**Kick-off: low robot for moving racks**

Warehouses that store goods on standing racks want the racks brought to the pickers. We will build a laser-guided lifting AGV: it drives under a rack, raises it on a flat top, carries it and sets it down. We plan 200 a year.

**The racks.** Flat undersides, 290 to 300 mm above the floor; legs 800 mm apart inside; 1,000 mm long in the direction of entry. No part of the robot may stick out under a rack. Payload is 600 kg, with its centre up to 80 mm from the middle in any direction and 450 mm above the underside. The legs must clear the floor by 20 mm on the level, and the lift may take 5 s.

**The site.** Indoors, dusty concrete, ramps up to 8 %, joints with steps up to 3 mm. The unladen robot must turn on the spot inside a 1,200 mm circle.

**Driving.** 1.5 m/s laden. From that speed it must stop within 1.2 m on a level dusty floor, with all wheels on the ground. People walk in the same aisles, so ISO 3691-4 applies. The robot itself may weigh 200 kg.

**Power.** 48 V, for an eight-hour shift with top-ups. The site's docks are fixed: two sprung contacts, one above the other, 83 and 119 mm above the floor, 20 A. They must not find live metal on a robot that is not docked.

**When it fails.** One person must be able to push a dead, laden robot clear on a level floor, with no more than 200 N.

**Who makes it.** We have a general machine and fabrication shop. Suppliers nearby do castings, mouldings, extrusions, gears, sheet and plate work, printing, springs, rubber and coating. Motors, bearings, batteries and electronics come from catalogues.

## Design

**What the racks and the floor ask for**

The lowered top must pass under 290 mm and the raised top must reach 320 mm. I set the plate at 270 and the stroke at 60, which gives 330. That leaves 20 mm on the way in and lifts the highest rack by 30.

With 600 kg on 200 kg of robot, the floor carries 7,848 N. To stop in 1.2 m from 1.5 m/s, with 0.13 s lost in the controls, I need about 1.1 m/s². An 8 % ramp pulls with 628 N, and I allow 2 % rolling drag, 160 N.

**Keeping grip with the load on or off**

Two driven wheels at mid-length steer by their difference in speed, and four castors stand near the corners. Two steered drive wheels could also move sideways, but they need two more motors and slewing rings, and nothing here asks for that.

Six wheels on a rigid frame won't do: a 3 mm step under the castors can lift the driven wheels. Sprung driven wheels are the usual answer. If the springs must leave a quarter of a 195 kg robot on its castors, they press with 1,435 N at most. At a friction of 0.4 that grips with 574 N, and the ramp alone needs 788.

So the load itself must press the wheels down. The chassis stands on four pivots, 200 mm before and behind the axle. On each side a drive bracket rocks between its wheel and one castor. A balance arm carries the other castor, and its tail presses on the bracket through a rubber buffer. With 200 mm to the wheel and 110 to the castor, each wheel carries 0.55 of what its two castors carry, about 35 % of its side's weight. As the castors swivel and the load shifts, I estimate 30 to 39 %. The arms rock 2.9 degrees, which moves a wheel 15 mm against its castors; the foot or crest of an 8 % ramp needs 310 × 0.08 / 2 = 12.4.

Tipping is judged at the pivots. The offset load gives 471 N m, braking it at 1.4 m/s² gives 600 × 1.4 × 0.710 = 596, and the robot adds about 31. That makes 1,098 N m, against 7,848 × 0.2 = 1,570 before a pair of pivots unloads. The worst pivot sees 3.5 kN, with the offset lying diagonally; I design for 4 kN. A castor then gets about 4,000 × 200 / 290 = 2,760 N of its 3,920.

Each pivot is a 20 mm hardened pin in two lined bushes; 4 kN bends it to 125 MPa at most. Its ends lie in forks on the chassis, all eight milled in one setting after welding, so the pivots come out parallel. Brackets and arms are 40 mm 6061, milled.

**A drive that fits beside the lift**

At 1.5 m/s a 150 mm wheel turns at 191 rpm. A catalogue servo with brake is about 140 mm long even at 400 W. Inboard of the bracket there are only 138 mm to the chassis' centre rib, so it would not fit even without a reducer. So I build a flat motor round a frameless 750 W stator and put the reducer in the bracket and the wheel.

A 15-tooth sun drives three stepped planets of 46 and 17 teeth, and these turn a 78-tooth ring: 14.07 to 1. The motor's 2.4 N m becomes 32 at the wheel, with the peak limited to 75. The ramp needs 788 N, or 30 N m a wheel. A 3 mm step under the heavier pair of castors needs about 1,590 N, or 60 N m. At peak each planet pinion passes 75 / 0.039 / 3 = 641 N over 16 mm of tooth, about 130 MPa at the root, so planets are case-hardened 16MnCr5.

A 2.5 N m spring-applied brake sits behind each motor. Two give 2 × 2.5 × 14.07 / 0.075 = 938 N at the floor. The tread is polyurethane, moulded into grooves and a knurl on an aluminium rim.

**Sixty millimetres of lift in a shallow body**

A scissor loses here. Arms of 400 mm that fold to 60 mm between their pins stand at 80 when the plate meets the lowest rack, and then need 6.3 / tan 11.5° = 31 kN of thrust. I use one central 40 × 10 ball screw with a turning nut. All but the flange of the 93 mm nut lies inside its own bearings and gear, so they share height.

A 400 W servo drives it through a 10 to 1 right-angle gearbox and a 3 to 1 spur pair. That gives 1.27 × 30 × 2π / 0.01 × 0.8 = 19 kN at 15 mm/s. Rack and table weigh 6.3 kN, and the offset load adds about 2.1 kN of friction in the guides. A ball screw runs back, so the servo's brake holds the load.

Tilt must not reach the nut. The table rests on the screw through a spherical washer, and four 25 mm posts in long guides take the moment. Raised and braking, each post bends with about 240 N m, or 155 MPa. The guides' ends are the hard stops, 2 mm beyond the stroke.

**Chassis, skin and wiring**

At 200 a year I want no casting patterns for the frame. It is laser-cut S235, welded: an 8 mm base plate, two bulkheads, ribs under the lift and folded bridges over the castors. Welding moves things, so the lift base sits on shims over two caps drilled in one jig. The 2 mm skirt has 1.5 mm of room all round and is shimmed too. Skirt, deck and hood are aluminium: in steel they would add 11 kg, and the robot would weigh 206. Shafts and gears are turned and hobbed, and the ring gears broached; the bumpers' end caps are printed in nylon.

Two 270-degree scanners stand at opposite corners and see all round. Rubber safety edges run round both ends. The scanners can't see a hand that reaches under the plate above their beams, so a switch strip runs round the hood's rim and a pad lies on each scanner. A safety controller cuts the torque of all three servo drives and the current that holds the brakes open.

The 48 V, 30 Ah battery feeds a main fuse, an isolator and a distribution block through 10 mm² leads. A relay keeps the dock contacts dead until docking is confirmed. The harness crosses the balance arms in two trays, with free loops to the rocking motors.

**Building and servicing it**

The welded chassis gets its guards, trays and first electrics, then the lift from above. Balance arms and rockers are built aside, complete with castor, motor and wheel, and go in from below; with the motors unplugged, two screws free each one again, the rocker before the balance arm that reaches over it. The hub is closed before it meets its bracket, so that the bearings can be pressed by their outer rings. Then come the shelf, scanners and battery, the wired skirt, bumpers, deck and plate.

**Against the brief**

- Fit under the rack: met. It is 880 long under 1,000 of rack, 723 wide over the bumper caps between legs 800 apart, and 270 high, 20 below the lowest rack.
- Turning circle: met, 1,058 mm of 1,200.
- Leg clearance: 30 mm under the highest rack. If a rack bears only on the plate's two ends, they sag, and a load 80 mm off centre tips the leading legs about 4 mm lower, half of it in the buffers and half in posts and guides. At the foot of a ramp the floor rises 17 mm under the leading legs, and a joint there takes 3 more. A plate of 15 mm would sag by about 5 mm and stand 5 lower: 25 − 5 − 17 − 3 − 4 = −4, and a caught leg can drag the rack off. So the plate is 20 mm thick and sags by 5 × (15 / 20)³ = 2 mm. On the level 30 − 2 − 4 = 24 remain, where 20 are required; at the ramp 30 − 2 − 17 − 3 − 4 = 4 remain, less the dip of a stop there, which has to be worked out; if it takes them all, the lift needs more stroke. To be tested.
- Payload: to be tested. The sums above leave a reserve in screw drive, posts, pivots and castors; the other pieces in the load's path wait for the load test.
- Lift time: met, 60 / 15 = 4 s of the 5.
- Speed: met, at 2,690 rpm of the motor's 3,000.
- Stopping: 1.02 m calculated, all wheels down. At the lowest wheel load a dusty floor holds 0.3 × 7,848 × 0.4 = 942 N against the brakes' 938, so there is no reserve. With the drive brackets' pivots leading, braking takes another 938 × 70 / 310 = 212 N off the wheels: they slide at about 860 N, and the stop takes 1.07 m, or about 1.13 m with the load 80 mm to one side, where the lighter wheel slides first. To be tested. People walk there, so before release the scanner field, now 1.4 m, must prove longer than the worst stop measured, sliding included.
- Ramps: not shown. Steady climbing takes 30 N m of the rated 32, on an estimated drag; drag and motor heat must be measured before release. Steps: to be tested on a dry floor. Peak torque is enough, but the thrust takes some load off the wheels when the drive brackets' pivots trail. On a dusty floor missed from standstill: the wheels grip with about 2,780 × 0.4 = 1,110 N, so the robot needs a run-up of 0.2 m/s. Its software, not shown here, must back it off and take that run-up unasked, once the scanners see room behind. Without room it stays stuck: I must ask the buyer whether such joints can be filled.
- Mass: 195 kg estimated, 193 in pieces and about 2 in cables, to be weighed.
- Shift: 1,440 Wh covers 90 W of electronics for eight hours and about 2.4 hours of laden driving. To be tested; top-ups extend it.
- Dock: met for height, voltage and current. The bars lie 83 and 119 mm up, on 48 V; their relay carries 30 A for the 20 asked. It can part both poles, but the software that must do so whenever the robot is undocked is not shown here: to be tested.
- Pushing clear: a reserve pack opens the wheel brakes from a knob on the deck. Rolling takes about 160 of the 200 N; the drag of gears, seals and motors has to be added. To be tested.
- ISO 3691-4: to be assessed. The last 100 mm to the dock run without a scanner field, at 0.05 m/s, guarded by the bumper alone. One point is missed: the scanners look out at 206 mm or higher, over the standard's 200 mm test body lying on the floor. They must sit lower, behind slots in the skirt.

Besides the step on a dusty floor and the scanners' height, another need is missed: the lift can't be lowered by hand. A dead robot leaves with its rack still raised. The lift needs a hand crank, worked from the robot's end, that turns the servo against its closed brake; its place and effort have to be worked out.

The crank and the lower scanners are not yet in the model below; no robot is released without them.

design.py (build123d, millimetres) builds the pieces and their assembly, and ends with product, the parts list, where each made piece names the folder of its shop programs. Its other words: bodies: what moves as one, the first standing still; joins: how the copies of a body hold; joints: a tree, each at 0 in the pose drawn; stops: copies that meet at the end of a range; couples: gears, screws, belts and cables; followers: pushed along until they touch; rolls: how it runs on the floor; cables: drawn only; order: each copy with the way it comes from, and how far; show: about six seconds of the product at work; along: threaded on before the wire is fixed; carries: the load of its use; yearly: how many are made in a year; spec: the ratings, loads, sizes and flows of such a product; drives: what moves each axis; tools: tool points with their payload. Part 1 of 5:

FILE: design.py
"""Laser-guided lifting AGV for 600 kg: two hub drives and four castors on load-sharing rockers, and a ball-screw lift under one flat plate."""

import math
from collections import namedtuple
from functools import cache

from build123d import *


# ---- Body. +x is the charging end, -x the control end
LENGTH, WIDTH, CORNER_R = 822, 662, 68
END_X, SIDE_Y = LENGTH / 2, WIDTH / 2
SKIN = 2  # sheet of skirt, deck and hood
CLEARANCE, DECK_TOP = 30, 202
DECK_Z, DECK_GAP = DECK_TOP - SKIN, 1
AXLE_Z, ARCH_R = 75, 78
LIGHT_Z, LIGHT_H, LIGHT_X, LIGHT_Y = 142, 17, 311, 237  # the window runs from x on the side to y on the end
LENS_T, LENS_LAP, LED_T, LED_H = 3, 6, 4, 12
HOOD_X, HOOD_Y, HOOD_CUT = 310, 279, 40
HOOD_TOP = 230
PINCH_W, PINCH_IN, PINCH_HOLE, PINCH_LEAD_X = 10, 3, 8, -200  # the switch strip on the hood's rim
KNOB_X, KNOB_Y, KNOB_D, KNOB_H = 335, 186, 30, 14  # isolator and brake release, on the deck at the charging end
FLANGE_W, FLANGE_T, DECK_SCREW_IN = 16, 4, 10
DECK_SCREW_X, DECK_SCREW_Y = (-322, -170, 0, 170, 322), (-250, -83, 83, 250)
SCANNER_X, SCANNER_Y, SCANNER_W = 347, 274, 50
COLLAR_W, COLLAR_SCREWS = 58, 46  # the square trim round each scanner
SCANNER_Z, SCANNER_BODY, SCANNER_H, SCANNER_SCREWS, SCANNER_SCREW_Z = 174, 23, 66, 30, 10
SWITCH_PAD_T, PAD_TAIL_W, PAD_TAIL_AT, PAD_TAIL_L, PAD_NOTCH = 5, 5, 31, 44, 6  # the switch pad on each scanner, and its tail down the blind side

# ---- Control end
PANEL_Z, PANEL_HOLE, BUTTON_PITCH, SOCKET_Y = 162, 22.3, 46, 92
POCKET_Y, POCKET_W, POCKET_R, POCKET_WALL, POCKET_DEPTH = 157, 54, 3, 3, 40
AERIAL_Y, AERIAL_Z, AERIAL_D, AERIAL_H, AERIAL_HOLE = 213, 173, 46, 15, 12.3

# ---- Charging end
DOCK_Z, DOCK_W, DOCK_H, DOCK_FOOT, DOCK_T = 101, 190, 80, 7, 19
DOCK_FACE_W, DOCK_FACE_H, DOCK_SCREW_Y = 132, 60, 50
BAR_L, BAR_W, BAR_T, BAR_SUNK, BAR_PITCH, BAR_SCREW_Y = 124, 20, 4, 3, 36, 48
DOCK_GROOVE_W, DOCK_GROOVE_DEPTH, DOCK_GROOVE_PITCH, DOCK_GROOVE_Y = 4, 5, 11, (63, 85)  # two run out through the slope at each end
DOCK_HOLE = 18  # room round each terminal in the skirt

# ---- Bumpers: u runs out from the skirt, v up from the middle
BUMPER_Z, BUMPER_H, BUMPER_DEPTH, BUMPER_NOSE, BUMPER_END = 47, 25, 29, 9, 89
RAIL_DEPTH, RAIL_WEB, RAIL_WALL, RAIL_MOUTH = 13, 2.5, 3, 14
CAP_L, CAP_END, CAP_WALL, CAP_PLAY = 20, 3, 1.2, 0.1
CAP_SCREW_X, CAP_SCREW_OUT = 98, 4.3  # one screw from below
RAIL_SCREW_X, RAIL_SCREW_Y, EDGE_LEAD_X, EDGE_LEAD_HOLE = (125, 225, 320), (-230, -115, 0, 115, 230), 145, 10

# ---- Lift plate
PLATE_L, PLATE_W, PLATE_T, PLATE_R, HEIGHT = 820, 660, 20, 70, 270
PLATE_Z = HEIGHT - PLATE_T
PLATE_PCD, PLATE_SCREWS, PLATE_SINK, EYE_PITCH = 192, 10, 7, 600
STROKE, OVERRUN = 60, 2  # the hard stops lie so far beyond each end of the stroke

# ---- Chassis
BASE_T, RIB_T, RIB_CAP_T = 8, 6, 10
SKIRT_SHIM_T, LIFT_SHIM_T = 1.5, 1  # picked to suit each weldment
FLOOR_Z, RIB_TOP, STRIP_TOP = CLEARANCE + BASE_T, 119, 60
BULKHEAD_X, CENTRE_RIB_Y, END_RIB_Y = 160, 89, 149  # inner faces
RIB_CAP_IN, RIB_CAP_OUT, RIB_CAP_ARM = 66, 98, 30
EAR_Y, EAR_TOP = (195, 310), 165
TAB_W, TAB_TOP = 100, 218
SIDE_RIB_Y, SIDE_RIB_Z, SIDE_RIB_FOOT = 225, (144, 224), 124
WINDOW_W, WINDOW_TOP = 90, 108
SIDE_STRIP_X, END_STRIP_Y = (112, 338), 255
WHEEL_SLOT, MOTOR_SLOT, MOTOR_SLOT_Y, STOP_ACCESS = 164, 126, 99, 16
CASTOR_X, CASTOR_Y, CASTOR_H, CASTOR_BOLTS, CASTOR_PLATE, CASTOR_PLATE_T = 310, 233, 98, (60, 80), (85, 100), 8
CASTOR_D, CASTOR_TRAIL, CASTOR_TREAD, CASTOR_GAP = 75, 20, 28, 10
BRIDGE_SPAN, BRIDGE_L, BRIDGE_TOP, BRIDGE_BEND, WELL_END = 144, 212, 124, 8, 384
BRIDGE_START = BULKHEAD_X + RIB_T
BRIDGE_X = BRIDGE_START + BRIDGE_L / 2

# ---- Wheel and hub. Stations (_AT) are measured along the axle from the robot's middle
WHEEL_D, WHEEL_W, RIM_D, RIM_FACE_AT, RIM_PCD, RIM_SINK = 150, 40, 135, 323, 116, 5.5
HUB_D, HUB_FLANGE_D, HUB_FACE_AT, HUB_PCD, HUB_SINK = 80, 100, 337, 64, 6
WHEEL_TURN = {1: 18, -1: 3}
PILLAR_ANGLE, PLANET_ANGLE = 90, 30
# Fixed-carrier planetary with stepped planets, 14.07 to 1
HUB_MODULE, SUN_TEETH, WHEEL_TEETH, PINION_TEETH, RING_TEETH, SUN_SHIFT, HUB_BACKLASH = 1, 15, 46, 17, 78, 0.3, 0.08
PLANET_R = HUB_MODULE * (SUN_TEETH + WHEEL_TEETH) / 2
RING_RATIO, SUN_RATIO = RING_TEETH / PINION_TEETH, WHEEL_TEETH / SUN_TEETH
RING_TIP_D, RING_D, RING_FLANGE_D = 76.5, 108, 128
HUB_BEARING, NEEDLE_BEARING = (80, 100, 10), (12, 16, 10)  # bore, outside, width
NEEDLE_SEAT, NEEDLE_SHOULDER, RING_SPIGOT = NEEDLE_BEARING[1] - 0.03, NEEDLE_BEARING[0] + 1, RING_D - 0.08
RING_SEAT, DOWEL_TIGHT, DOWEL_SLIP = HUB_BEARING[1] - 0.02, 4.98, 5.02
BRACKET_AT, BRACKET_T, BRACKET_R, CASE_DEPTH, CASE_PILOT, CASE_LOBE_R = 233, 40, 59, 30, 84, 25
CARRIER_AT, CARRIER_L, CARRIER_FOOT, CARRIER_BORE, CARRIER_DOWEL_R, PINION_ROOM = 271, 35, 86, 24, 20, 21
RING_AT, INNER_BEARING_AT, OUTER_BEARING_AT, HUB_CAP_AT = 275, 276, 306, 302
PINION_AT, SUN_AT, SUN_W, PLANET_SEAT = 247, 250, 12, 10
# 750 W servo motor with brake and encoder
MOTOR_D, STATOR_D, STATOR_BORE, STACK, ROTOR_BORE, TIE_PCD = 108, 85, 63, 23, 51, 95
FLANGE_AT, HOUSING_AT, HOUSING_L, STATOR_AT, SHIELD_AT, MOTOR_CAP_AT, SHAFT_AT = 218, 171, 50, 188, 159, 104, 109
FRONT_BEARING, REAR_BEARING, SHAFT_SEAL = (20, 42, 12), (12, 28, 8), (20, 35, 7)
FRONT_BEARING_AT, REAR_BEARING_AT, SEAL_AT, BRAKE_KEY_AT = 218, 166, 232, 149
BRAKE_D, BRAKE_L, BRAKE_PCD, BRAKE_SEAT, ENCODER_L, ENCODER_SCREWS, MOTOR_CAP_PCD = 87, 36.3, 72, 11, 14, 46, 93
ROTOR_SEATS, WAVE_SPRING_H = (8, REAR_BEARING[0] + 0.01, FRONT_BEARING[0] + 0.01), 2  # for the encoder and both bearings
GLAND_AT, GLAND_ANGLE, GLAND_D, GLAND_H, GLAND_THREAD, MOTOR_CABLE_D = 183, 60, 16, 21, 6, 8
SIGNAL_SOCKET_AT, BRAKE_SOCKET_AT, MOTOR_PLUG_L = 116, 140, 24
KEY_L, KEYS = 10, {PLANET_SEAT: (3, 1.8, 1.4), BRAKE_SEAT: (4, 2.5, 1.8)}  # DIN 6885 A, by shaft: width, depth in the shaft and in the hub
# Suspension: the chassis stands on four pivots. On each side the drive bracket rocks between its wheel and the castor of the control end, and a balance arm
# between the other castor and the top of that bracket. Reaches are from the axle
ROCKER_Y = BRACKET_AT + BRACKET_T / 2
PIVOT_REACH, PIVOT_Z, PIVOT_D, PIVOT_L, PIVOT_FLATS, PIVOT_SCREWS, PIVOT_PLAY = 200, 70, 20, 130, 14, 112, 0.1
PIVOT_BORE, PIVOT_FLANGE_D, PIVOT_BUSH_L, PIVOT_WASHER = 23, 30, 16.5, (20, 28, 2)
PIVOT_LUG, FORK_W, FORK_DEPTH, FORK_CHAMFER = (60, 16), PIVOT_D + 0.04, 12, 1  # the lug's flat bar, and its fork
ARM_REACH, ARM_H, ARM_SCREWS, ARM_SLOT, ARM_NOTCH_TOP, BALANCE_STOP_Z = 238, 50, (44, 24), 48, 104, 101
CASTOR_PAD_REACH, CASTOR_PAD_W, CASTOR_PAD_T, PAD_DOWEL_HOLE, PAD_DOWEL_SUNK = 170, 86, 12, (6.1, 12), 10
BUFFER_D, BUFFER_H, BUFFER_TAP = 40, 30, 8
TAIL_T, TAIL_END, TAIL_UNDER, TAIL_OVER = 18, -22, (140, 38), (150, 50)  # the balance arm's lower and upper edge rise between these reaches
DUCT_T, DUCT_L, DUCT_W, DUCT_LIP, DUCT_Z, DUCT_SCREW_X, DUCT_SCREW_Z = 1.5, 310, 46, 10, 203, (-148, 0, 148), 218
GUARD_T, GUARD_R, GUARD_Y, GUARD_W, GUARD_FOOT, GUARD_SCREW_X, GUARD_SCREWS = 1.5, 88, 301, 48, 110, 101, 26

# ---- Lift
LIFT_BASE_Z, LIFT_BASE_T, LIFT_BASE_X, LIFT_EAR = RIB_TOP + RIB_CAP_T + LIFT_SHIM_T, 20, (-152, 121), 72
LIFT_TOP = LIFT_BASE_Z + LIFT_BASE_T
LIFT_BOLT_X, LIFT_BOLT_Y, LIFT_DOWEL_Y = (-108, -40, 40, 108), 80, 82
POST_X, POST_Y, POST_D, POST_SEAT = 85, 125, 25, 18
GUIDE_Z, GUIDE_D, GUIDE_FLANGE_D, GUIDE_FLANGE_T, GUIDE_PCD, GUIDE_BUSH, WIPER = 125, 40, 68, 10, 54, (25, 28, 25), (25, 33, 5)
TABLE_L, TABLE_W, TABLE_T, TABLE_R, TABLE_DOWEL_Y, TABLE_GAP = 216, 296, 25, 20, 125, 4
TABLE_Z = PLATE_Z - TABLE_T
GUIDE_L = TABLE_Z - OVERRUN - GUIDE_Z
POST_Z, STOP_D, STOP_T = GUIDE_Z - STROKE - OVERRUN, 34, 6
SCREW_D, LEAD, BALL_SCREW_L, SCREW_FLATS = 40, 10, 184, 30
BALL_WASHER, BALL_WASHER_R, BALL_WASHER_SUNK = (13, 24, 6.5), 17, 1.5  # DIN 6319 C on D: bore, outside, height of the pair
SHOULDER_D, SHOULDER_L, SHOULDER_THREAD, SHOULDER_NECK, SHOULDER_HEAD = 12, 20, (10, 16), (7.9, 3), (18, 8)  # ISO 7379: diameter and length of each part
DISC_SPRING = (12.2, 25, 0.9, 1.2)  # bore, outside, thickness, height as fitted
SCREW_SEAT = TABLE_T + BALL_WASHER[2] + DISC_SPRING[3] - SHOULDER_L  # depth of the table's slot: the shoulder sets the spring
SCREW_SLOT, SCREW_END_HOLE, SCREW_END_POCKET = (SCREW_FLATS + 0.8, SCREW_D + 2, 6.5), 13.5, (28, 10)  # the pocket is in the plate's underside
NUT_D, NUT_L, NUT_FLANGE_D, NUT_FLANGE_T, NUT_FLATS, NUT_PCD = 63, 93, 93, 14, 70, 78  # DIN 69051
NUT_ANGLES = (15, 45, 135, 165, 195, 225, 315, 345)
LIFT_BEARING, LIFT_BEARING_Z, SPACER_D, SPACER_T = (80, 110, 16), 122, 90, 6
LOCK_NUT_D, LOCK_NUT_FACE, LOCK_NUT_T = 105, 95, 15  # KMK 16, with the outside sizes of DIN 981
HOUSING_Z, HOUSING_D, HOUSING_FLANGE_D, HOUSING_FLANGE_T, HOUSING_PCD, HOUSING_LIP, CLAMP_T, CLAMP_GAP = 117, 125, 148, 8, 137, 103, 8, 0.5
SPINDLE_Z, GEAR_Z, GEAR_W = 99, 174, 20
LIFT_MODULE, GEAR_TEETH, LIFT_PINION_TEETH, LIFT_BACKLASH, GEARBOX_RATIO = 2.5, 69, 23, 0.15, 10
PINION_X = -LIFT_MODULE * (GEAR_TEETH + LIFT_PINION_TEETH) / 2
LIFT_PINION_Z, LIFT_PINION_GRIP, GEARBOX_SHAFT, GEARBOX_PILOT, GEARBOX_PCD = 135, 30.5, 14, 40, 52
SERVO_X, SERVO_Z, SERVO_W, SERVO_L, SERVO_PCD = -156, 72, 60, 140, 70
GEAR_GUARD_Z, GEAR_GUARD_X, GEAR_GUARD_L, GEAR_GUARD_W, GEAR_GUARD_R = 220, -28, 248, 192, 30
GUARD_WALL_Z, GUARD_SCREW_ROOM = LIFT_TOP + GUIDE_FLANGE_T + 1, 12
GEAR_GUARD_POSTS = [(x, s * y) for x, y in ((62, 75), (-115, 50)) for s in (1, -1)]
COVER_D, COVER_H, COVER_PCD = 56, 67, 72
SWITCH_Y, SWITCH_W, SWITCH_FOOT, SWITCH_SCREWS = 160, 34, 28, 18
SWITCH_Z = (POST_Z - STOP_T - 1, GUIDE_Z - 5)  # a stop washer passes them just before each end of the stroke

# ---- Electrics
BATTERY_X, BATTERY, BATTERY_FEET = 280, (215, 280, 150), (170, 220)
STRAP_X, STRAP_W, STRAP_FOOT, STRAP_SCREW_Y = 268, 40, 186, 177
PAD_Y, PAD_L, PAD_SQUEEZED = 120, 30, 4
RIB_UNIT_X, RIB_UNIT_Z = 86, 183
SCANNER_T, SCANNER_FOOT, SCANNER_FOOT_SCREW = 3, 30, 20
SHELF_X, SHELF_L, SHELF_W, SHELF_TOP, SHELF_FOOT, SHELF_SCREW_Y, SHELF_SCREWS = -272, 170, 250, 122, 147, 138, 130
COMPUTER_Y, COMPUTER_SCREWS = 62, (148, 80)
BOARD_Y, BOARD_L, BOARD_W, BOARD_T, BOARD_SCREWS, BOARD_PROP, BOARD_POST_H = -60, 140, 100, 1.6, (130, 90), 31, 8
BOARD_PLUGS = {  # keyed headers: x, y on the board, poles. Computer and safety have spare poles, so that no other lead fits them
    "supply": (49, -42, 2), "safety": (31, -42, 6), "charge": (13, -42, 2), "right lights": (-5, -42, 3), "sounder": (-23, -42, 2), "stop": (-44, -42, 4),
    "low": (49, 42, 3), "high": (32, 42, 3), "computer": (13, 42, 5), "left lights": (-6, 42, 3), "reset": (-25, 42, 4), "start": (-45, 42, 4)}
SOUNDER_X, SOUNDER_SCREWS = -373, 42

# ---- Metric threads: pitch, clearance hole, counterbore
PITCH = {3: 0.5, 4: 0.7, 5: 0.8, 6: 1, 8: 1.25, 10: 1.5}
CLEAR = {3: 3.4, 4: 4.5, 5: 5.5, 6: 6.6, 8: 9, 10: 11}
CLOSE_M8, COUNTERBORE = 8.4, {5: 9.5, 6: 10.5, 8: 14}
WASHER, NUT_M4, NUT_M6 = {4: (4.3, 9, 0.8), 5: (5.3, 10, 1)}, (4, 7, 3.2), (6, 10, 5.2)  # bore, outside or across flats, thickness
CLINCH = {3: (4.2, 6.3, 1.5), 4: (5.4, 7.9, 2)}  # self-clinching nuts: hole, outside, height
SIDES, CORNERS = (1, -1), ((1, 1), (-1, 1), (-1, -1), (1, -1))
LOW = (Align.CENTER, Align.CENTER, Align.MIN)


# ================================================================ Sketches and features that many pieces share
def polar(r, angle):
    return r * math.cos(math.radians(angle)), r * math.sin(math.radians(angle))


def circle_of(pcd, count, start=0):
    return [polar(pcd / 2, start + k * 360 / count) for k in range(count)]


def grid(dx, dy, x=0, y=0):
    return [(x + a * dx / 2, y + b * dy / 2) for a, b in CORNERS]


def span(x0, x1, y0, y1, radius=0, mode=Mode.ADD):
    """A rectangle given by its edges."""
    with Locations(((x0 + x1) / 2, (y0 + y1) / 2)):
        if radius:
            RectangleRounded(abs(x1 - x0), abs(y1 - y0), radius, mode=mode)
        else:
            Rectangle(abs(x1 - x0), abs(y1 - y0), mode=mode)


def block(x0, x1, y0, y1, z0, z1, mode=Mode.ADD):
    """A box given by its faces."""
    with Locations(((x0 + x1) / 2, (y0 + y1) / 2, (z0 + z1) / 2)):
        Box(abs(x1 - x0), abs(y1 - y0), abs(z1 - z0), mode=mode)


def half_section(outside, bore=(), start=0, edge=0.5):
    """Section of a turned piece: (diameter, up to z) for each step outside and inside, with a lead-in chamfer on every convex corner."""
    def chain(steps):
        return [(d / 2, z) for (d, top), low in zip(steps, [start, *(z for _, z in steps)]) for z in (low, top)]

    corners = chain(outside) + chain(bore or [(0, outside[-1][1])])[::-1]
    points = []
    for a, b, c in zip(corners[-1:] + corners, corners, corners[1:] + corners[:1]):
        come, go = Vector(b) - Vector(a), Vector(c) - Vector(b)
        size = min(edge, 0.4 * come.length, 0.4 * go.length)
        broken = edge and b[0] > 0 and come.cross(go).Z > 0
        points += [Vector(b) - come.normalized() * size, Vector(b) + go.normalized() * size] if broken else [Vector(b)]
    return Face(Wire.make_polygon([(p.X, 0, p.Y) for p in points]))


def sleeve(inner, outer, length, start=0, edge=0):
    return half_section([(outer, start + length)], [(inner, start + length)], start, edge)


def fold_line(path, t, radii, shift):
    """Lines and arcs along a bent strip, shift to the left of its middle. path: the middle's corners; radii: inside each bend."""
    path = [Vector(p) for p in path]
    ways = [(b - a).normalized() for a, b in zip(path, path[1:])]
    lefts = [Vector(-w.Y, w.X) for w in ways]
    edges, last = [], path[0] + lefts[0] * shift
    for k, radius in enumerate(radii):
        turn = math.atan2(ways[k].cross(ways[k + 1]).Z, ways[k].dot(ways[k + 1]))
        middle = math.copysign(radius + t / 2, turn)
        centre = path[k + 1] - ways[k] * middle * math.tan(turn / 2) + lefts[k] * middle
        a, b, c = (centre - left * (middle - shift) for left in (lefts[k], (lefts[k] + lefts[k + 1]).normalized(), lefts[k + 1]))
        edges += [Edge.make_line(last, a)] if (a - last).length > 1e-6 else []
        edges.append(Edge.make_three_point_arc(a, b, c))
        last = c
    return edges + [Edge.make_line(last, path[-1] + lefts[-1] * shift)]


def folded(plane, path, t, radii):
    """Section of a bent sheet piece, on the plane."""
    left, right = (fold_line(path, t, radii, s * t / 2) for s in SIDES)
    ends = [Edge.make_line(left[0] @ 0, right[0] @ 0), Edge.make_line(left[-1] @ 1, right[-1] @ 1)]
    return plane * Face(Wire(left + right + ends))


def hat(half_width, top, foot, reach, t):
    """Middle line of a strap that stands on two outward feet; half_width and top are outside sizes."""
    leg, low, high = half_width - t / 2, foot + t / 2, top - t / 2
    return [(-reach, low), (-leg, low), (-leg, high), (leg, high), (leg, low), (reach, low)]


def gear_outline(module, teeth, shift=0, backlash=0, tip=None, root=None):
    """Involute teeth of 20 degrees, one tooth on +x."""
    pitch_r, angle = module * teeth / 2, math.radians(20)
    base = pitch_r * math.cos(angle)
    tip, root = tip or pitch_r + module * (1 + shift), root or pitch_r - module * (1.25 - shift)
    thickness = module * (math.pi / 2 + 2 * shift * math.tan(angle)) - backlash

    def half(r):
        pressure = math.acos(min(base / r, 1))
        return math.degrees(thickness / (2 * pitch_r) + math.tan(angle) - angle - math.tan(pressure) + pressure)

    foot, edges = max(base, root), []
    flank = (foot, foot + 0.45 * (tip - foot), tip)
    for middle in (k * 360 / teeth for k in range(teeth)):
        for s in SIDES:
            edges.append(Edge.make_three_point_arc(*(polar(r, middle + s * half(r)) for r in flank)))
            if foot > root:
                edges.append(Edge.make_line(*(polar(r, middle + s * half(foot)) for r in (root, foot))))
        edges.append(Edge.make_three_point_arc(*(polar(tip, middle + s * half(tip)) for s in (-1, 0, 1))))
        edges.append(Edge.make_three_point_arc(*(polar(root, middle + a) for a in (half(foot), 180 / teeth, 360 / teeth - half(foot)))))
    return Face(Wire(edges))


def tooth_gaps(z, module, teeth, shift, backlash):
    """What the hob takes out of a blank, as a sketch at height z."""
    tip = module * (teeth / 2 + 1 + shift)
    return Pos(0, 0, z) * Face(Wire.make_circle(tip + 2), [gear_outline(module, teeth, shift, backlash, tip + 0.1 * module).outer_wire()])


def cut_holes(places, steps, point=True):
    """Stepped holes that go down -z of each place: (diameter, depth) for each step, ending in the drill's point."""
    outline = [(0, 0)] + [(d / 2, -z) for (d, low), top in zip(steps, [0, *(z for _, z in steps)]) for z in (top, low)]
    outline.append((0, -steps[-1][1] - point * steps[-1][0] / 2 / math.tan(math.radians(59))))
    with Locations(*places):
        add(Solid.revolve(Face(Wire.make_polygon([(r, 0, z) for r, z in outline])), 360, Axis.Z), mode=Mode.SUBTRACT)


def through(places, d, thickness):
    cut_holes(places, [(d, thickness)], point=False)


def counterbored(places, screw, sunk, thickness):
    cut_holes(places, [(COUNTERBORE[screw], sunk), (CLEAR[screw], thickness)], point=False)


def countersunk(places, screw):
    """For ISO 10642 heads."""
    with Locations(*places):
        CounterSinkHole(CLEAR[screw] / 2, 1.12 * screw, counter_sink_angle=90)


def tapped(places, d, depth):
    """A blind thread, drilled two pitches deeper."""
    cut_holes(places, [(d, depth), (round(d - PITCH[d] + 0.01, 1), depth + 2 * PITCH[d])])


def lead_in(places, d, size=0.5):
    """A chamfer at the mouth of a bore."""
    with Locations(*places):
        Cone(d / 2, d / 2 + size, size, align=(Align.CENTER, Align.CENTER, Align.MAX), mode=Mode.SUBTRACT)


def key_plane(d, z):
    return Plane((d / 2 - KEYS[d][1], 0, z), (0, 0, 1), (1, 0, 0))


def keyseat(d, z):
    """A closed seat for the parallel key, on +x of a shaft."""
    with BuildSketch(key_plane(d, z)) as seat:
        SlotOverall(KEY_L, KEYS[d][0])
    return seat.sketch


def keyway(d, length):
    """The key's way through a hub, on +x of its bore."""
    width, _, depth = KEYS[d]
    block(0, d / 2 + depth, -width / 2, width / 2, 0, length, Mode.SUBTRACT)


def top(z, points):
    return [Pos(x, y, z) for x, y in points]


def under(z, points):
    return [Pos(x, y, z) * Rot(180, 0, 0) for x, y in points]


def facing(point, way, x_dir=None):
    """A place whose z points the given way."""
    return Plane(point, x_dir or ((1, 0, 0) if abs(way[0]) < 0.5 else (0, way[0], 0)), way).location


# ================================================================ Chassis: one weldment
CASTORS = grid(2 * CASTOR_X, 2 * CASTOR_Y)
POSTS = grid(2 * POST_X, 2 * POST_Y)
CASTOR_HOLES = grid(*CASTOR_BOLTS)
GUARD_HOLES = [p for s in SIDES for p in grid(2 * GUARD_SCREW_X, GUARD_SCREWS, 0, s * GUARD_Y)]
SHELF_HOLES = grid(SHELF_SCREWS, 2 * SHELF_SCREW_Y, SHELF_X)
SOUNDER_HOLES = grid(SOUNDER_SCREWS, SOUNDER_SCREWS, SOUNDER_X)
SWITCH_HOLES = [(-POST_X + s * SWITCH_SCREWS / 2, SWITCH_Y + SWITCH_FOOT - 9) for s in SIDES]
COVER_HOLES = circle_of(COVER_PCD, 3)
LIFT_BOLTS = [(x, s * LIFT_BOLT_Y) for s in SIDES for x in LIFT_BOLT_X]
LIFT_DOWELS, DOWEL_6_TIGHT = [(0, s * LIFT_DOWEL_Y) for s in SIDES], 5.98
INNER_X, INNER_Y = END_X - SKIN, SIDE_Y - SKIN
CHASSIS_X, CHASSIS_Y = INNER_X - SKIRT_SHIM_T, INNER_Y - SKIRT_SHIM_T
SCANNER_BACK = Pos(SCANNER_X, SCANNER_Y) * Rot(0, 0, 45) * Pos(-SCANNER_W / 2, 0)  # x points out of the corner
SCANNER_FEET = [(-SCANNER_FOOT_SCREW, s * SCANNER_SCREWS / 2) for s in SIDES]
SCANNER_FOOT_HOLES = [tuple((SCANNER_BACK * Pos(p)).position)[:2] for p in SCANNER_FEET]


@cache
def make_base_plate():
    """Each rocker and each balance arm comes out downward through it, whole."""
    with BuildPart() as plate:
        with BuildSketch():
            RectangleRounded(2 * CHASSIS_X, 2 * CHASSIS_Y, CORNER_R)
            for s in SIDES:
                span(-WHEEL_SLOT / 2, WHEEL_SLOT / 2, s * (RING_AT - 4), s * WIDTH, 5, Mode.SUBTRACT)
                span(-MOTOR_SLOT / 2, MOTOR_SLOT / 2, s * MOTOR_SLOT_Y, s * WIDTH, 10, Mode.SUBTRACT)
                span(-ARM_REACH, ARM_REACH, s * (ROCKER_Y - ARM_SLOT / 2), s * (ROCKER_Y + ARM_SLOT / 2), mode=Mode.SUBTRACT)
            for a, b in CORNERS:  # the castors' wells
                span(a * BRIDGE_START, a * WELL_END, b * (CASTOR_Y - BRIDGE_SPAN / 2), b * (CASTOR_Y + BRIDGE_SPAN / 2), 12, Mode.SUBTRACT)
        extrude(amount=BASE_T)
        through(top(BASE_T, grid(*BATTERY_FEET, BATTERY_X)), 17, BASE_T)
        through(top(BASE_T, [(SOUNDER_X + x, y) for x, y in [(0, 0), *circle_of(34, 6)]]), 8.5, BASE_T)  # the sounder's grille
        through(top(BASE_T, POSTS), STOP_ACCESS, BASE_T)  # for the screws under the lift's posts
        through(top(BASE_T, GUARD_HOLES + SHELF_HOLES + SWITCH_HOLES), 5, BASE_T)
        through(top(BASE_T, SOUNDER_HOLES + COVER_HOLES), 4, BASE_T)
    return plate.part


def bulkhead_outline(notch_top):
    """Drawn lying: x across the robot, y up from the base plate."""
    half = CHASSIS_Y - RIB_T
    with BuildSketch() as outline:
        span(-half, half, 0, RIB_TOP - FLOOR_Z)
        for s in SIDES:  # ears for the side ribs, and a notch for each arm
            span(s * EAR_Y[0], s * EAR_Y[1], 10, EAR_TOP - FLOOR_Z, 6)
            span(s * (ROCKER_Y - ARM_SLOT / 2), s * (ROCKER_Y + ARM_SLOT / 2), -20, notch_top - FLOOR_Z, 4, Mode.SUBTRACT)
        span(-WINDOW_W / 2, WINDOW_W / 2, -20, WINDOW_TOP - FLOOR_Z, 8, Mode.SUBTRACT)
    return outline.sketch


@cache
def make_bulkhead():
    """At the charging end. Its notches hold the balance arms when the robot is lifted, and its tab carries the main fuse beside the battery."""
    with BuildPart() as wall:
        with BuildSketch():
            add(bulkhead_outline(BALANCE_STOP_Z))
            span(-TAB_W / 2, TAB_W / 2, WINDOW_TOP - FLOOR_Z + 1, TAB_TOP - FLOOR_Z, 6)
        extrude(amount=RIB_T)
        through(top(RIB_T, unit_holes("Bulkhead")), 4, RIB_T)
    return wall.part


@cache
def make_rocker_bulkhead():
    """At the control end; the drive brackets' arms pass through it."""
    with BuildPart() as wall:
        extrude(bulkhead_outline(ARM_NOTCH_TOP), RIB_T)
        through(top(RIB_T, unit_holes("Rocker bulkhead")), 4, RIB_T)
    return wall.part


FORK_Z, FORK_AT = PIVOT_Z + PIVOT_FLATS / 2 - FORK_DEPTH, PIVOT_REACH - BRIDGE_START
PIVOT_LUG_H = BRIDGE_TOP - RIB_T - FORK_Z


@cache
def make_rocker_lug():
    """Its fork locates a rocker's pin and stands on the pin's flat, so that the screw carries none of the weight. All eight forks are milled in one setting of the weldment."""
    reach, width = PIVOT_LUG
    with BuildPart() as lug:
        block(0, reach, -width / 2, width / 2, 0, PIVOT_LUG_H)
        block(FORK_AT - FORK_W / 2, FORK_AT + FORK_W / 2, -width, width, 0, FORK_DEPTH, Mode.SUBTRACT)
        chamfer(lug.edges().group_by(Axis.Z)[0].filter_by(Axis.Y).sort_by(Axis.X)[1:3], FORK_CHAMFER)
        tapped(under(FORK_DEPTH, [(FORK_AT, 0)]), 8, 20)
    return lug.part


@cache
def make_side_rib():
    """Ties the bulkheads' ears together and carries electrics; its lower edge meets the motor's flange and is the wheel's upper stop. Drawn lying."""
    low, high = SIDE_RIB_Z
    foot = BULKHEAD_X - 20
    half = [(foot - low + SIDE_RIB_FOOT, low), (foot, SIDE_RIB_FOOT), (BULKHEAD_X, SIDE_RIB_FOOT), (BULKHEAD_X, high)]
    with BuildPart() as rib:
        with BuildSketch():
            Polygon(*[(s * x, z - low) for s in SIDES for x, z in half[::s]], align=None)
        extrude(amount=RIB_T / 2, both=True)
        through(top(RIB_T / 2, unit_holes("Side rib")), 4, RIB_T)
        through(top(RIB_T / 2, [(x, DUCT_SCREW_Z - low) for x in DUCT_SCREW_X]), 5, RIB_T)
    return rib.part


@cache
def make_centre_rib():
    with BuildPart() as rib:
        with BuildSketch():
            span(-BULKHEAD_X, BULKHEAD_X, 0, RIB_TOP - FLOOR_Z)
            with Locations(*[(s * 120, (RIB_TOP - FLOOR_Z) / 2) for s in SIDES]):
                Circle(16, mode=Mode.SUBTRACT)
        extrude(amount=RIB_T)
    return rib.part


@cache
def make_rib_cap():
    """Carries the lift, and leads the ribs' top load across to the end ribs; both are drilled through one jig after welding."""
    reach = BULKHEAD_X + 10
    with BuildPart() as cap:
        with BuildSketch() as plan:
            span(-reach, reach, RIB_CAP_IN, END_RIB_Y + RIB_T)
            span(RIB_CAP_ARM - reach, reach - RIB_CAP_ARM, RIB_CAP_OUT, WIDTH, 12, Mode.SUBTRACT)
            fillet(plan.vertices().filter_by(lambda v: abs(v.X) > BULKHEAD_X), 5)
        extrude(amount=RIB_CAP_T)
        through(top(RIB_CAP_T, LIFT_BOLTS[:len(LIFT_BOLT_X)]), 8, RIB_CAP_T)
        through(top(RIB_CAP_T, LIFT_DOWELS[:1]), DOWEL_6_TIGHT, RIB_CAP_T)
    return cap.part


@cache
def make_end_rib():
    root, tip, side = BRIDGE_START, CHASSIS_X - RIB_T, BRIDGE_TOP - RIB_T - BRIDGE_BEND - 4
    outline = [(root, FLOOR_Z), (tip, FLOOR_Z), (tip, STRIP_TOP), (root + BRIDGE_L, side), (root + 60, side), (root + 20, RIB_TOP), (root, RIB_TOP)]
    with BuildPart() as rib:
        with BuildSketch():
            Polygon(*[(x - root, z - FLOOR_Z) for x, z in outline], align=None)
        extrude(amount=RIB_T / 2, both=True)
    return rib.part


def arch(span_inside, high, t):
    """Middle line of a bridge that stands on its two legs; high is its outside."""
    return [(s * (span_inside + t) / 2, z) for s, z in ((-1, 0), (-1, high - t / 2), (1, high - t / 2), (1, 0))]


BRIDGE_FOLD = (Plane.YZ, arch(BRIDGE_SPAN, BRIDGE_TOP - FLOOR_Z, RIB_T), RIB_T, [BRIDGE_BEND] * 2)


def bridge(name, end):
    """Roofs a castor and is its upper stop; one pattern of holes takes the electrics of either side."""
    feet = [(end * (x - BRIDGE_X), end * (y - CASTOR_Y)) for x, y in SCANNER_FOOT_HOLES]
    with BuildPart() as roof:
        extrude(folded(*BRIDGE_FOLD), BRIDGE_L / 2, both=True)
        through(top(BRIDGE_TOP - FLOOR_Z, unit_holes(name) + feet), 4, RIB_T)
    return roof.part


@cache
def make_castor_bridge():
    """At the charging end; the battery's strap stands on it too."""
    with BuildPart() as roof:
        add(bridge("Castor bridge", 1))
        through(top(BRIDGE_TOP - FLOOR_Z, [(STRAP_X - BRIDGE_X, s * (STRAP_SCREW_Y - CASTOR_Y)) for s in SIDES]), 5, RIB_T)
    return roof.part


@cache
def make_rocker_bridge():
    """At the control end."""
    return bridge("Rocker bridge", -1)


@cache
def make_side_strip():
    with BuildPart() as strip:
        with BuildSketch():
            span(*SIDE_STRIP_X, 0, STRIP_TOP - FLOOR_Z)
        extrude(amount=RIB_T / 2, both=True)
        through(top(RIB_T / 2, [(x, BUMPER_Z - FLOOR_Z) for x in RAIL_SCREW_X]), 5, RIB_T)
        through(top(RIB_T / 2, [(EDGE_LEAD_X, BUMPER_Z - FLOOR_Z)]), EDGE_LEAD_HOLE, RIB_T)
    return strip.part


@cache
def make_end_strip():
    with BuildPart() as strip:
        with BuildSketch():
            span(-END_STRIP_Y, END_STRIP_Y, 0, STRIP_TOP - FLOOR_Z)
        extrude(amount=RIB_T)
        through(top(RIB_T, [(y, BUMPER_Z - FLOOR_Z) for y in RAIL_SCREW_Y]), 5, RIB_T)
    return strip.part


@cache
def make_side_shim():
    """The skirt drops over the chassis with room all round; these go in from below, picked from 0.5 to 2.5."""
    with BuildPart() as shim:
        with BuildSketch():
            span(*SIDE_STRIP_X, CLEARANCE - BUMPER_Z, STRIP_TOP - BUMPER_Z, 2)
        extrude(amount=SKIRT_SHIM_T / 2, both=True)
        through(top(SKIRT_SHIM_T / 2, [(x, 0) for x in RAIL_SCREW_X]), CLEAR[6], SKIRT_SHIM_T)
        through(top(SKIRT_SHIM_T / 2, [(EDGE_LEAD_X, 0)]), EDGE_LEAD_HOLE, SKIRT_SHIM_T)
    return shim.part


@cache
def make_end_shim():
    with BuildPart() as shim:
        with BuildSketch():
            span(-END_STRIP_Y, END_STRIP_Y, CLEARANCE - BUMPER_Z, STRIP_TOP - BUMPER_Z, 2)
        extrude(amount=SKIRT_SHIM_T)
        through(top(SKIRT_SHIM_T, [(y, 0) for y in RAIL_SCREW_Y]), CLEAR[6], SKIRT_SHIM_T)
    return shim.part


WHEEL_GUARD_FOLD = (Plane.XZ, hat(GUARD_R + GUARD_T, AXLE_Z + GUARD_R + GUARD_T - FLOOR_Z, 0, GUARD_FOOT, GUARD_T), GUARD_T, [GUARD_T, GUARD_R, GUARD_R, GUARD_T])


@cache
def make_wheel_guard():
    with BuildPart() as guard:
        extrude(folded(*WHEEL_GUARD_FOLD), GUARD_W / 2, both=True)
        through(top(GUARD_T, grid(2 * GUARD_SCREW_X, GUARD_SCREWS)), CLEAR[5], GUARD_T)
    return guard.part


# ================================================================ Hub drive: z runs outward along the axle, y is up
PLANETS = circle_of(2 * PLANET_R, 3, PLANET_ANGLE)
PILLARS = circle_of(HUB_PCD, 3, PILLAR_ANGLE)
CARRIER_DOWEL = [polar(CARRIER_DOWEL_R, PILLAR_ANGLE)]
TIE_BOLTS = circle_of(TIE_PCD, 3, PILLAR_ANGLE)
BRAKE_BOLTS = circle_of(BRAKE_PCD, 3, PILLAR_ANGLE)
MOTOR_CAP_BOLTS = circle_of(MOTOR_CAP_PCD, 3, PLANET_ANGLE)
RIM_BOLTS = circle_of(RIM_PCD, 6)
HUB_SHIM_T = 0.5  # between cap and outer bearing, picked to leave 0.02 to 0.07 of end play
CARRIER_SUNK = BRACKET_AT + BRACKET_T - CARRIER_AT
GLAND = facing((*polar(MOTOR_D / 2, GLAND_ANGLE), GLAND_AT - HOUSING_AT), (*polar(1, GLAND_ANGLE), 0), (0, 0, 1))
SIGNAL_SOCKET, BRAKE_SOCKET = (facing((0, MOTOR_D / 2, at - MOTOR_CAP_AT), (0, 1, 0)) for at in (SIGNAL_SOCKET_AT, BRAKE_SOCKET_AT))
ARM_TOP, PIVOT_WALL = CASTOR_H - AXLE_Z, (PIVOT_BORE - PIVOT_D) / 2
ARM_BOLTS = grid(*ARM_SCREWS, PIVOT_REACH, ROCKER_Y)  # reach and station
ARM_DOWELS = [(PIVOT_REACH + s * ARM_SCREWS[0] / 2, ROCKER_Y) for s in SIDES]


def arm_holes():
    """The pivot's bore, and the holes for the castor's pad."""
    def on_arm(points):
        return [facing((reach, ARM_TOP, at - BRACKET_AT), (0, 1, 0)) for reach, at in points]

    pivot = [(PIVOT_REACH, PIVOT_Z - AXLE_Z)]
    through(top(BRACKET_T, pivot), PIVOT_BORE, BRACKET_T)
    lead_in(top(BRACKET_T, pivot) + under(0, pivot), PIVOT_BORE, PIVOT_WALL)
    through(on_arm(ARM_BOLTS), CLOSE_M8, ARM_H)
    cut_holes(on_arm(ARM_DOWELS), [PAD_DOWEL_HOLE])


@cache
def make_left_drive_bracket():
    """The rocker: a gear case with a flat top for the balance arm's buffer, and an arm that runs over the pivot to the castor's pad"""
    floor, flat = BRACKET_T - CARRIER_SUNK, BRACKET_R * math.tan(math.radians(22.5))
    with BuildPart() as bracket:
        with BuildSketch() as outline:
            Circle(BRACKET_R)
            Polygon((0, 0), polar(BRACKET_R, 45), (flat, BRACKET_R), (-flat, BRACKET_R), polar(BRACKET_R, 135), align=None)
            span(0, ARM_REACH, ARM_TOP - ARM_H, ARM_TOP, 3)
            fillet(outline.vertices().filter_by(lambda v: 20 < v.X < BRACKET_R - 0.1 and v.Y < ARM_TOP + 1), 10)
        extrude(amount=BRACKET_T)
        revolve(half_section([(CASE_PILOT, CASE_DEPTH)], edge=0), Axis.Z, mode=Mode.SUBTRACT)
        lead_in(under(0, [(0, 0)]), CASE_PILOT)
        through(under(0, PLANETS), 2 * CASE_LOBE_R, CASE_DEPTH)
        through(under(CASE_DEPTH, PLANETS), NEEDLE_SHOULDER, BRACKET_T)
        through(under(CASE_DEPTH, PILLARS), CLEAR[8], BRACKET_T)
        through(top(BRACKET_T, [(0, 0)]), CARRIER_FOOT, CARRIER_SUNK)
        lead_in(top(BRACKET_T, [(0, 0)]), CARRIER_FOOT)
        through(top(floor, CARRIER_DOWEL), DOWEL_SLIP, BRACKET_T - CASE_DEPTH)
        tapped(under(0, TIE_BOLTS), 5, 16.5)
        arm_holes()
    return bracket.part


@cache
def make_right_drive_bracket():
    with BuildPart() as bracket:
        add(make_left_drive_bracket())
        mirror(about=Plane.YZ, mode=Mode.REPLACE)
    return bracket.part


@cache
def make_planet_carrier():
    """The fixed spindle: three pillars between the pinions"""
    seat = INNER_BEARING_AT - CARRIER_AT
    floor = seat + HUB_BEARING[2]
    with BuildPart() as carrier:
        revolve(half_section([(CARRIER_FOOT - 0.08, seat), (HUB_BEARING[0], floor), (RING_TIP_D - 1.5, CARRIER_L)], [(CARRIER_BORE, CARRIER_L)]), Axis.Z)
        through(top(CARRIER_L, PLANETS), PINION_ROOM, CARRIER_L - floor)
        cut_holes(under(0, PLANETS), [(NEEDLE_SEAT, NEEDLE_BEARING[2] + 0.5), (NEEDLE_SHOULDER, floor)], point=False)
        through(top(CARRIER_L, CARRIER_DOWEL), DOWEL_TIGHT, CARRIER_L)
        tapped(top(CARRIER_L, PILLARS), 5, 11.5)
        tapped(under(0, PILLARS), 8, 14)
    return carrier.part


@cache
def make_hub_cap():
    """Closes the carrier and bears the outer wheel bearing; its flange is the labyrinth."""
    seat, rim, face = (at - HUB_CAP_AT for at in (OUTER_BEARING_AT, RIM_FACE_AT, HUB_FACE_AT))
    steps = [(CARRIER_BORE - 0.04, seat), (HUB_BEARING[0], seat + HUB_BEARING[2] + HUB_SHIM_T), (CARRIER_FOOT, rim - 4), (HUB_FLANGE_D, rim), (HUB_D, face)]
    with BuildPart() as cap:
        revolve(half_section(steps), Axis.Z)
        rings = cap.edges().filter_by(GeomType.CIRCLE)
        fillet(rings.filter_by(lambda e: abs(e.radius - HUB_D / 2) + abs(e.arc_center.Z - rim) < 0.01), 4)
        revolve(Face(Wire.make_polygon([(HUB_D / 2 - 3, 0, face + 1), (HUB_D / 2 + 1, 0, face - 3), (HUB_D / 2 + 1, 0, face + 1)])), Axis.Z, mode=Mode.SUBTRACT)  # bevel round the face
        counterbored(top(face, PILLARS), 5, HUB_SINK, face - seat)
        tapped(top(face, circle_of(HUB_PCD, 3, PLANET_ANGLE)), 4, 6)  # for a puller
        through(under(seat, PLANETS), NEEDLE_SEAT, NEEDLE_BEARING[2] + 1)
        cut_holes(under(seat, CARRIER_DOWEL), [(DOWEL_SLIP, 8)])
    return cap.part


RING_TEETH_Z = (INNER_BEARING_AT + HUB_BEARING[2] + 2 - RING_AT, OUTER_BEARING_AT - 2 - RING_AT)


def ring_gaps():
    return gear_outline(HUB_MODULE, RING_TEETH, 0, -HUB_BACKLASH, HUB_MODULE * (RING_TEETH / 2 + 1.25), RING_TIP_D / 2)


@cache
def make_ring_gear():
    """The turning hub: a bearing seat at each end and the inner teeth between them"""
    flange, length = RIM_FACE_AT - WHEEL_W - RING_AT, OUTER_BEARING_AT + HUB_BEARING[2] - RING_AT
    (low, high), seat, shoulder = RING_TEETH_Z, RING_SEAT, HUB_BEARING[1] - 6
    with BuildPart() as ring:
        revolve(half_section([(RING_FLANGE_D, flange), (RING_SPIGOT, length)], [(seat, low - 2), (shoulder, low), (RING_TIP_D - 0.5, high), (shoulder, high + 2), (seat, length)]), Axis.Z)
        extrude(ring_gaps(), length, (0, 0, 1), mode=Mode.SUBTRACT)
        through(top(flange, RIM_BOLTS), 5, flange)
    return ring.part


PINION_TEETH_Z = (INNER_BEARING_AT + HUB_BEARING[2] + 0.3 - PINION_AT, OUTER_BEARING_AT - 0.3 - PINION_AT)
PINION_SEATS = (PLANET_SEAT + 0.01, NEEDLE_BEARING[0] - 0.01)  # for the wheel, and in the needles
PLANET_KEY_Z = SUN_AT + SUN_W / 2 - PINION_AT


@cache
def make_planet_pinion():
    """Runs on the needles with its own ground journals"""
    (low, high), (seat, journal), wheel = PINION_TEETH_Z, PINION_SEATS, SUN_AT - PINION_AT
    steps = [(seat, wheel + SUN_W), (journal, low), (HUB_MODULE * (PINION_TEETH + 2), high), (journal, OUTER_BEARING_AT + NEEDLE_BEARING[2] - PINION_AT)]
    with BuildPart() as pinion:
        revolve(half_section(steps, edge=0.4), Axis.Z)
        revolve(sleeve(PLANET_SEAT - 0.4, 14, 1.1, wheel - 1.1), Axis.Z, mode=Mode.SUBTRACT)  # DIN 471 groove
        extrude(tooth_gaps(low, HUB_MODULE, PINION_TEETH, 0, HUB_BACKLASH), high - low, (0, 0, 1), mode=Mode.SUBTRACT)
        extrude(keyseat(PLANET_SEAT, PLANET_KEY_Z), PLANET_SEAT / 2, mode=Mode.SUBTRACT)
    return pinion.part

@cache
def make_planet_wheel():
    """Its keyway lies under a tooth, so that all three planets are timed alike"""
    with BuildPart() as wheel:
        revolve(sleeve(PLANET_SEAT, HUB_MODULE * (WHEEL_TEETH + 2 - 2 * SUN_SHIFT), SUN_W, edge=0.5), Axis.Z)
        extrude(tooth_gaps(0, HUB_MODULE, WHEEL_TEETH, -SUN_SHIFT, HUB_BACKLASH), SUN_W, (0, 0, 1), mode=Mode.SUBTRACT)
        keyway(PLANET_SEAT, SUN_W)
    return wheel.part


RIM_GROOVE_W, RIM_GROOVE_DEPTH, RIM_GROOVE_IN = 4, 1.5, 6
RIM_GROOVES = [sleeve(RIM_D - 2 * RIM_GROOVE_DEPTH, RIM_D, RIM_GROOVE_W, z) for z in (RIM_GROOVE_IN, WHEEL_W - RIM_GROOVE_IN - RIM_GROOVE_W)]


@cache
def make_wheel_rim():
    """Two grooves key the tread against side scrub, and a knurl between them against the torque"""
    lip = OUTER_BEARING_AT + HUB_BEARING[2] + 0.3 - (RIM_FACE_AT - WHEEL_W)
    with BuildPart() as rim:
        revolve(half_section([(RIM_D, WHEEL_W)], [(RING_D, lip), (HUB_FLANGE_D + 1, WHEEL_W)]), Axis.Z)
        revolve(RIM_GROOVES, Axis.Z, mode=Mode.SUBTRACT)
        counterbored(top(WHEEL_W, RIM_BOLTS), 5, RIM_SINK, WHEEL_W)
    return rim.part


@cache
def make_tyre():
    """Thermoplastic polyurethane of 93 Shore A with a slight crown, moulded on to the rim and into its grooves."""
    inner, outer = RIM_D / 2, WHEEL_D / 2
    with BuildPart() as tyre:
        with BuildSketch(Plane.XZ) as section:
            with BuildLine():
                Polyline((outer - 0.8, 0), (inner - 0.5, 0), (inner, 0.5), (inner, WHEEL_W - 0.5), (inner - 0.5, WHEEL_W), (outer - 0.8, WHEEL_W))
                ThreePointArc((outer - 0.8, WHEEL_W), (outer, WHEEL_W / 2), (outer - 0.8, 0))
            make_face()
            fillet(section.vertices().group_by(Axis.X)[-1], 2)
        revolve(axis=Axis.Z)
        revolve(RIM_GROOVES, Axis.Z)
    return tyre.part


# ================================================================ Wheel motor
HOUSING_LIP_D = STATOR_D - 4


@cache
def make_motor_flange():
    bearing, seal, face = FRONT_BEARING_AT + FRONT_BEARING[2] - FLANGE_AT, SEAL_AT - FLANGE_AT, BRACKET_AT - FLANGE_AT
    back, length = HOUSING_AT + HOUSING_L - FLANGE_AT, seal + SHAFT_SEAL[2] + 1
    with BuildPart() as flange:
        revolve(half_section([(HOUSING_LIP_D - 0.04, back), (2 * BRACKET_R, face), (CASE_PILOT - 0.04, length)], [(FRONT_BEARING[1], bearing), (31, seal), (SHAFT_SEAL[1], length)]), Axis.Z)
        through(top(face, TIE_BOLTS), CLEAR[5], face - back)
    return flange.part


@cache
def make_motor_housing():
    with BuildPart() as housing:
        revolve(half_section([(MOTOR_D, HOUSING_L)], [(STATOR_D + 0.05, STATOR_AT + STACK - HOUSING_AT), (HOUSING_LIP_D, HOUSING_L)]), Axis.Z)
        through(top(HOUSING_L, TIE_BOLTS), CLEAR[5], HOUSING_L)
        through([GLAND], GLAND_D, 15)
    return housing.part


MOTOR_CAP_BORE, MOTOR_CAP_FLOOR, GROMMET_HOLE, TIE_SUNK = MOTOR_D - 8, 3, 12.5, 8.5


@cache
def make_end_shield():
    """Of steel, since the brake's disc rubs on it."""
    face, seat = HOUSING_AT - SHIELD_AT, REAR_BEARING_AT - WAVE_SPRING_H - SHIELD_AT
    with BuildPart() as shield:
        revolve(half_section([(MOTOR_CAP_BORE - 0.1, 3), (MOTOR_D, face), (STATOR_D, face + 3)], [(22, seat), (REAR_BEARING[1], face + 3)]), Axis.Z)
        counterbored(under(0, TIE_BOLTS), 5, TIE_SUNK, face)
        through(under(0, BRAKE_BOLTS), 4, face + 3)
        tapped(under(0, MOTOR_CAP_BOLTS), 4, 8)
    return shield.part


@cache
def make_motor_cap():
    length = SHIELD_AT + 3 - MOTOR_CAP_AT
    with BuildPart() as cap:
        revolve(half_section([(MOTOR_D, length)], [(GROMMET_HOLE, MOTOR_CAP_FLOOR), (MOTOR_CAP_BORE, length)], edge=0.8), Axis.Z)
        revolve(sleeve(GROMMET_HOLE, 20, MOTOR_CAP_FLOOR), Axis.Z)  # a plain hole for the blind grommet
        through(under(0, MOTOR_CAP_BOLTS), CLEAR[4], MOTOR_CAP_FLOOR)
        through([SIGNAL_SOCKET, BRAKE_SOCKET], 12, 8)
    return cap.part


@cache
def make_rotor_shaft():
    """Encoder, brake, rear bearing, magnets, front bearing and seal; the sun is cut on its end."""
    encoder, rear, front = ROTOR_SEATS
    stations = [(encoder, SHIELD_AT - BRAKE_L), (BRAKE_SEAT - 0.01, REAR_BEARING_AT - 1), (rear, REAR_BEARING_AT + REAR_BEARING[2]), (16, STATOR_AT - 2),
                (ROTOR_BORE - 0.04, STATOR_AT + STACK + 2), (ROTOR_BORE + 3, STATOR_AT + STACK + 4), (24, FRONT_BEARING_AT), (front, SEAL_AT + SHAFT_SEAL[2]),
                (HUB_MODULE * (SUN_TEETH + 2 + 2 * SUN_SHIFT), SUN_AT + SUN_W)]
    neck = SEAL_AT + SHAFT_SEAL[2] - SHAFT_AT
    with BuildPart() as shaft:
        revolve(half_section([(d, at - SHAFT_AT) for d, at in stations]), Axis.Z)
        revolve(sleeve(12.5, 20, SUN_AT - SHAFT_AT - neck, neck), Axis.Z, mode=Mode.SUBTRACT)  # run-out for the hob
        extrude(tooth_gaps(SUN_AT - SHAFT_AT, HUB_MODULE, SUN_TEETH, SUN_SHIFT, HUB_BACKLASH), SUN_W, (0, 0, 1), mode=Mode.SUBTRACT)
        extrude(keyseat(BRAKE_SEAT, BRAKE_KEY_AT - SHAFT_AT), BRAKE_SEAT / 2, mode=Mode.SUBTRACT)
    return shaft.part


# ================================================================ Rockers
CLIP_T, CLIP_GROOVE, CLIP_GROOVE_W = 1.2, 19, 1.3  # DIN 471
CLIP_AT = BRACKET_T / 2 + PIVOT_WALL + PIVOT_WASHER[2] + PIVOT_PLAY  # from the arm's middle
PIVOT_FLAT_AT = (PIVOT_SCREWS - PIVOT_LUG[1]) / 2 - 1
TAIL_Y = BRACKET_R + BUFFER_H  # the tail's underside, above the axle


@cache
def make_balance_arm():
    """Carries a castor of the charging end, and reaches over the drive bracket to press it down. Drawn like that bracket, and the same for both sides."""
    low = ARM_TOP - ARM_H
    with BuildPart() as arm:
        with BuildSketch() as outline:
            Polygon((ARM_REACH, low), (ARM_REACH, ARM_TOP), (TAIL_OVER[0], ARM_TOP), (TAIL_OVER[1], TAIL_Y + TAIL_T), (TAIL_END, TAIL_Y + TAIL_T), (TAIL_END, TAIL_Y),
                    (TAIL_UNDER[1], TAIL_Y), (TAIL_UNDER[0], low), align=None)
            fillet(outline.vertices().filter_by(lambda v: 0 < v.X < PIVOT_REACH), 16)
            fillet(outline.vertices().filter_by(lambda v: not 0 < v.X < PIVOT_REACH), 2)
        extrude(amount=BRACKET_T)
        arm_holes()
        countersunk([facing((0, TAIL_Y + TAIL_T, BRACKET_T / 2), (0, 1, 0))], 8)
    return arm.part
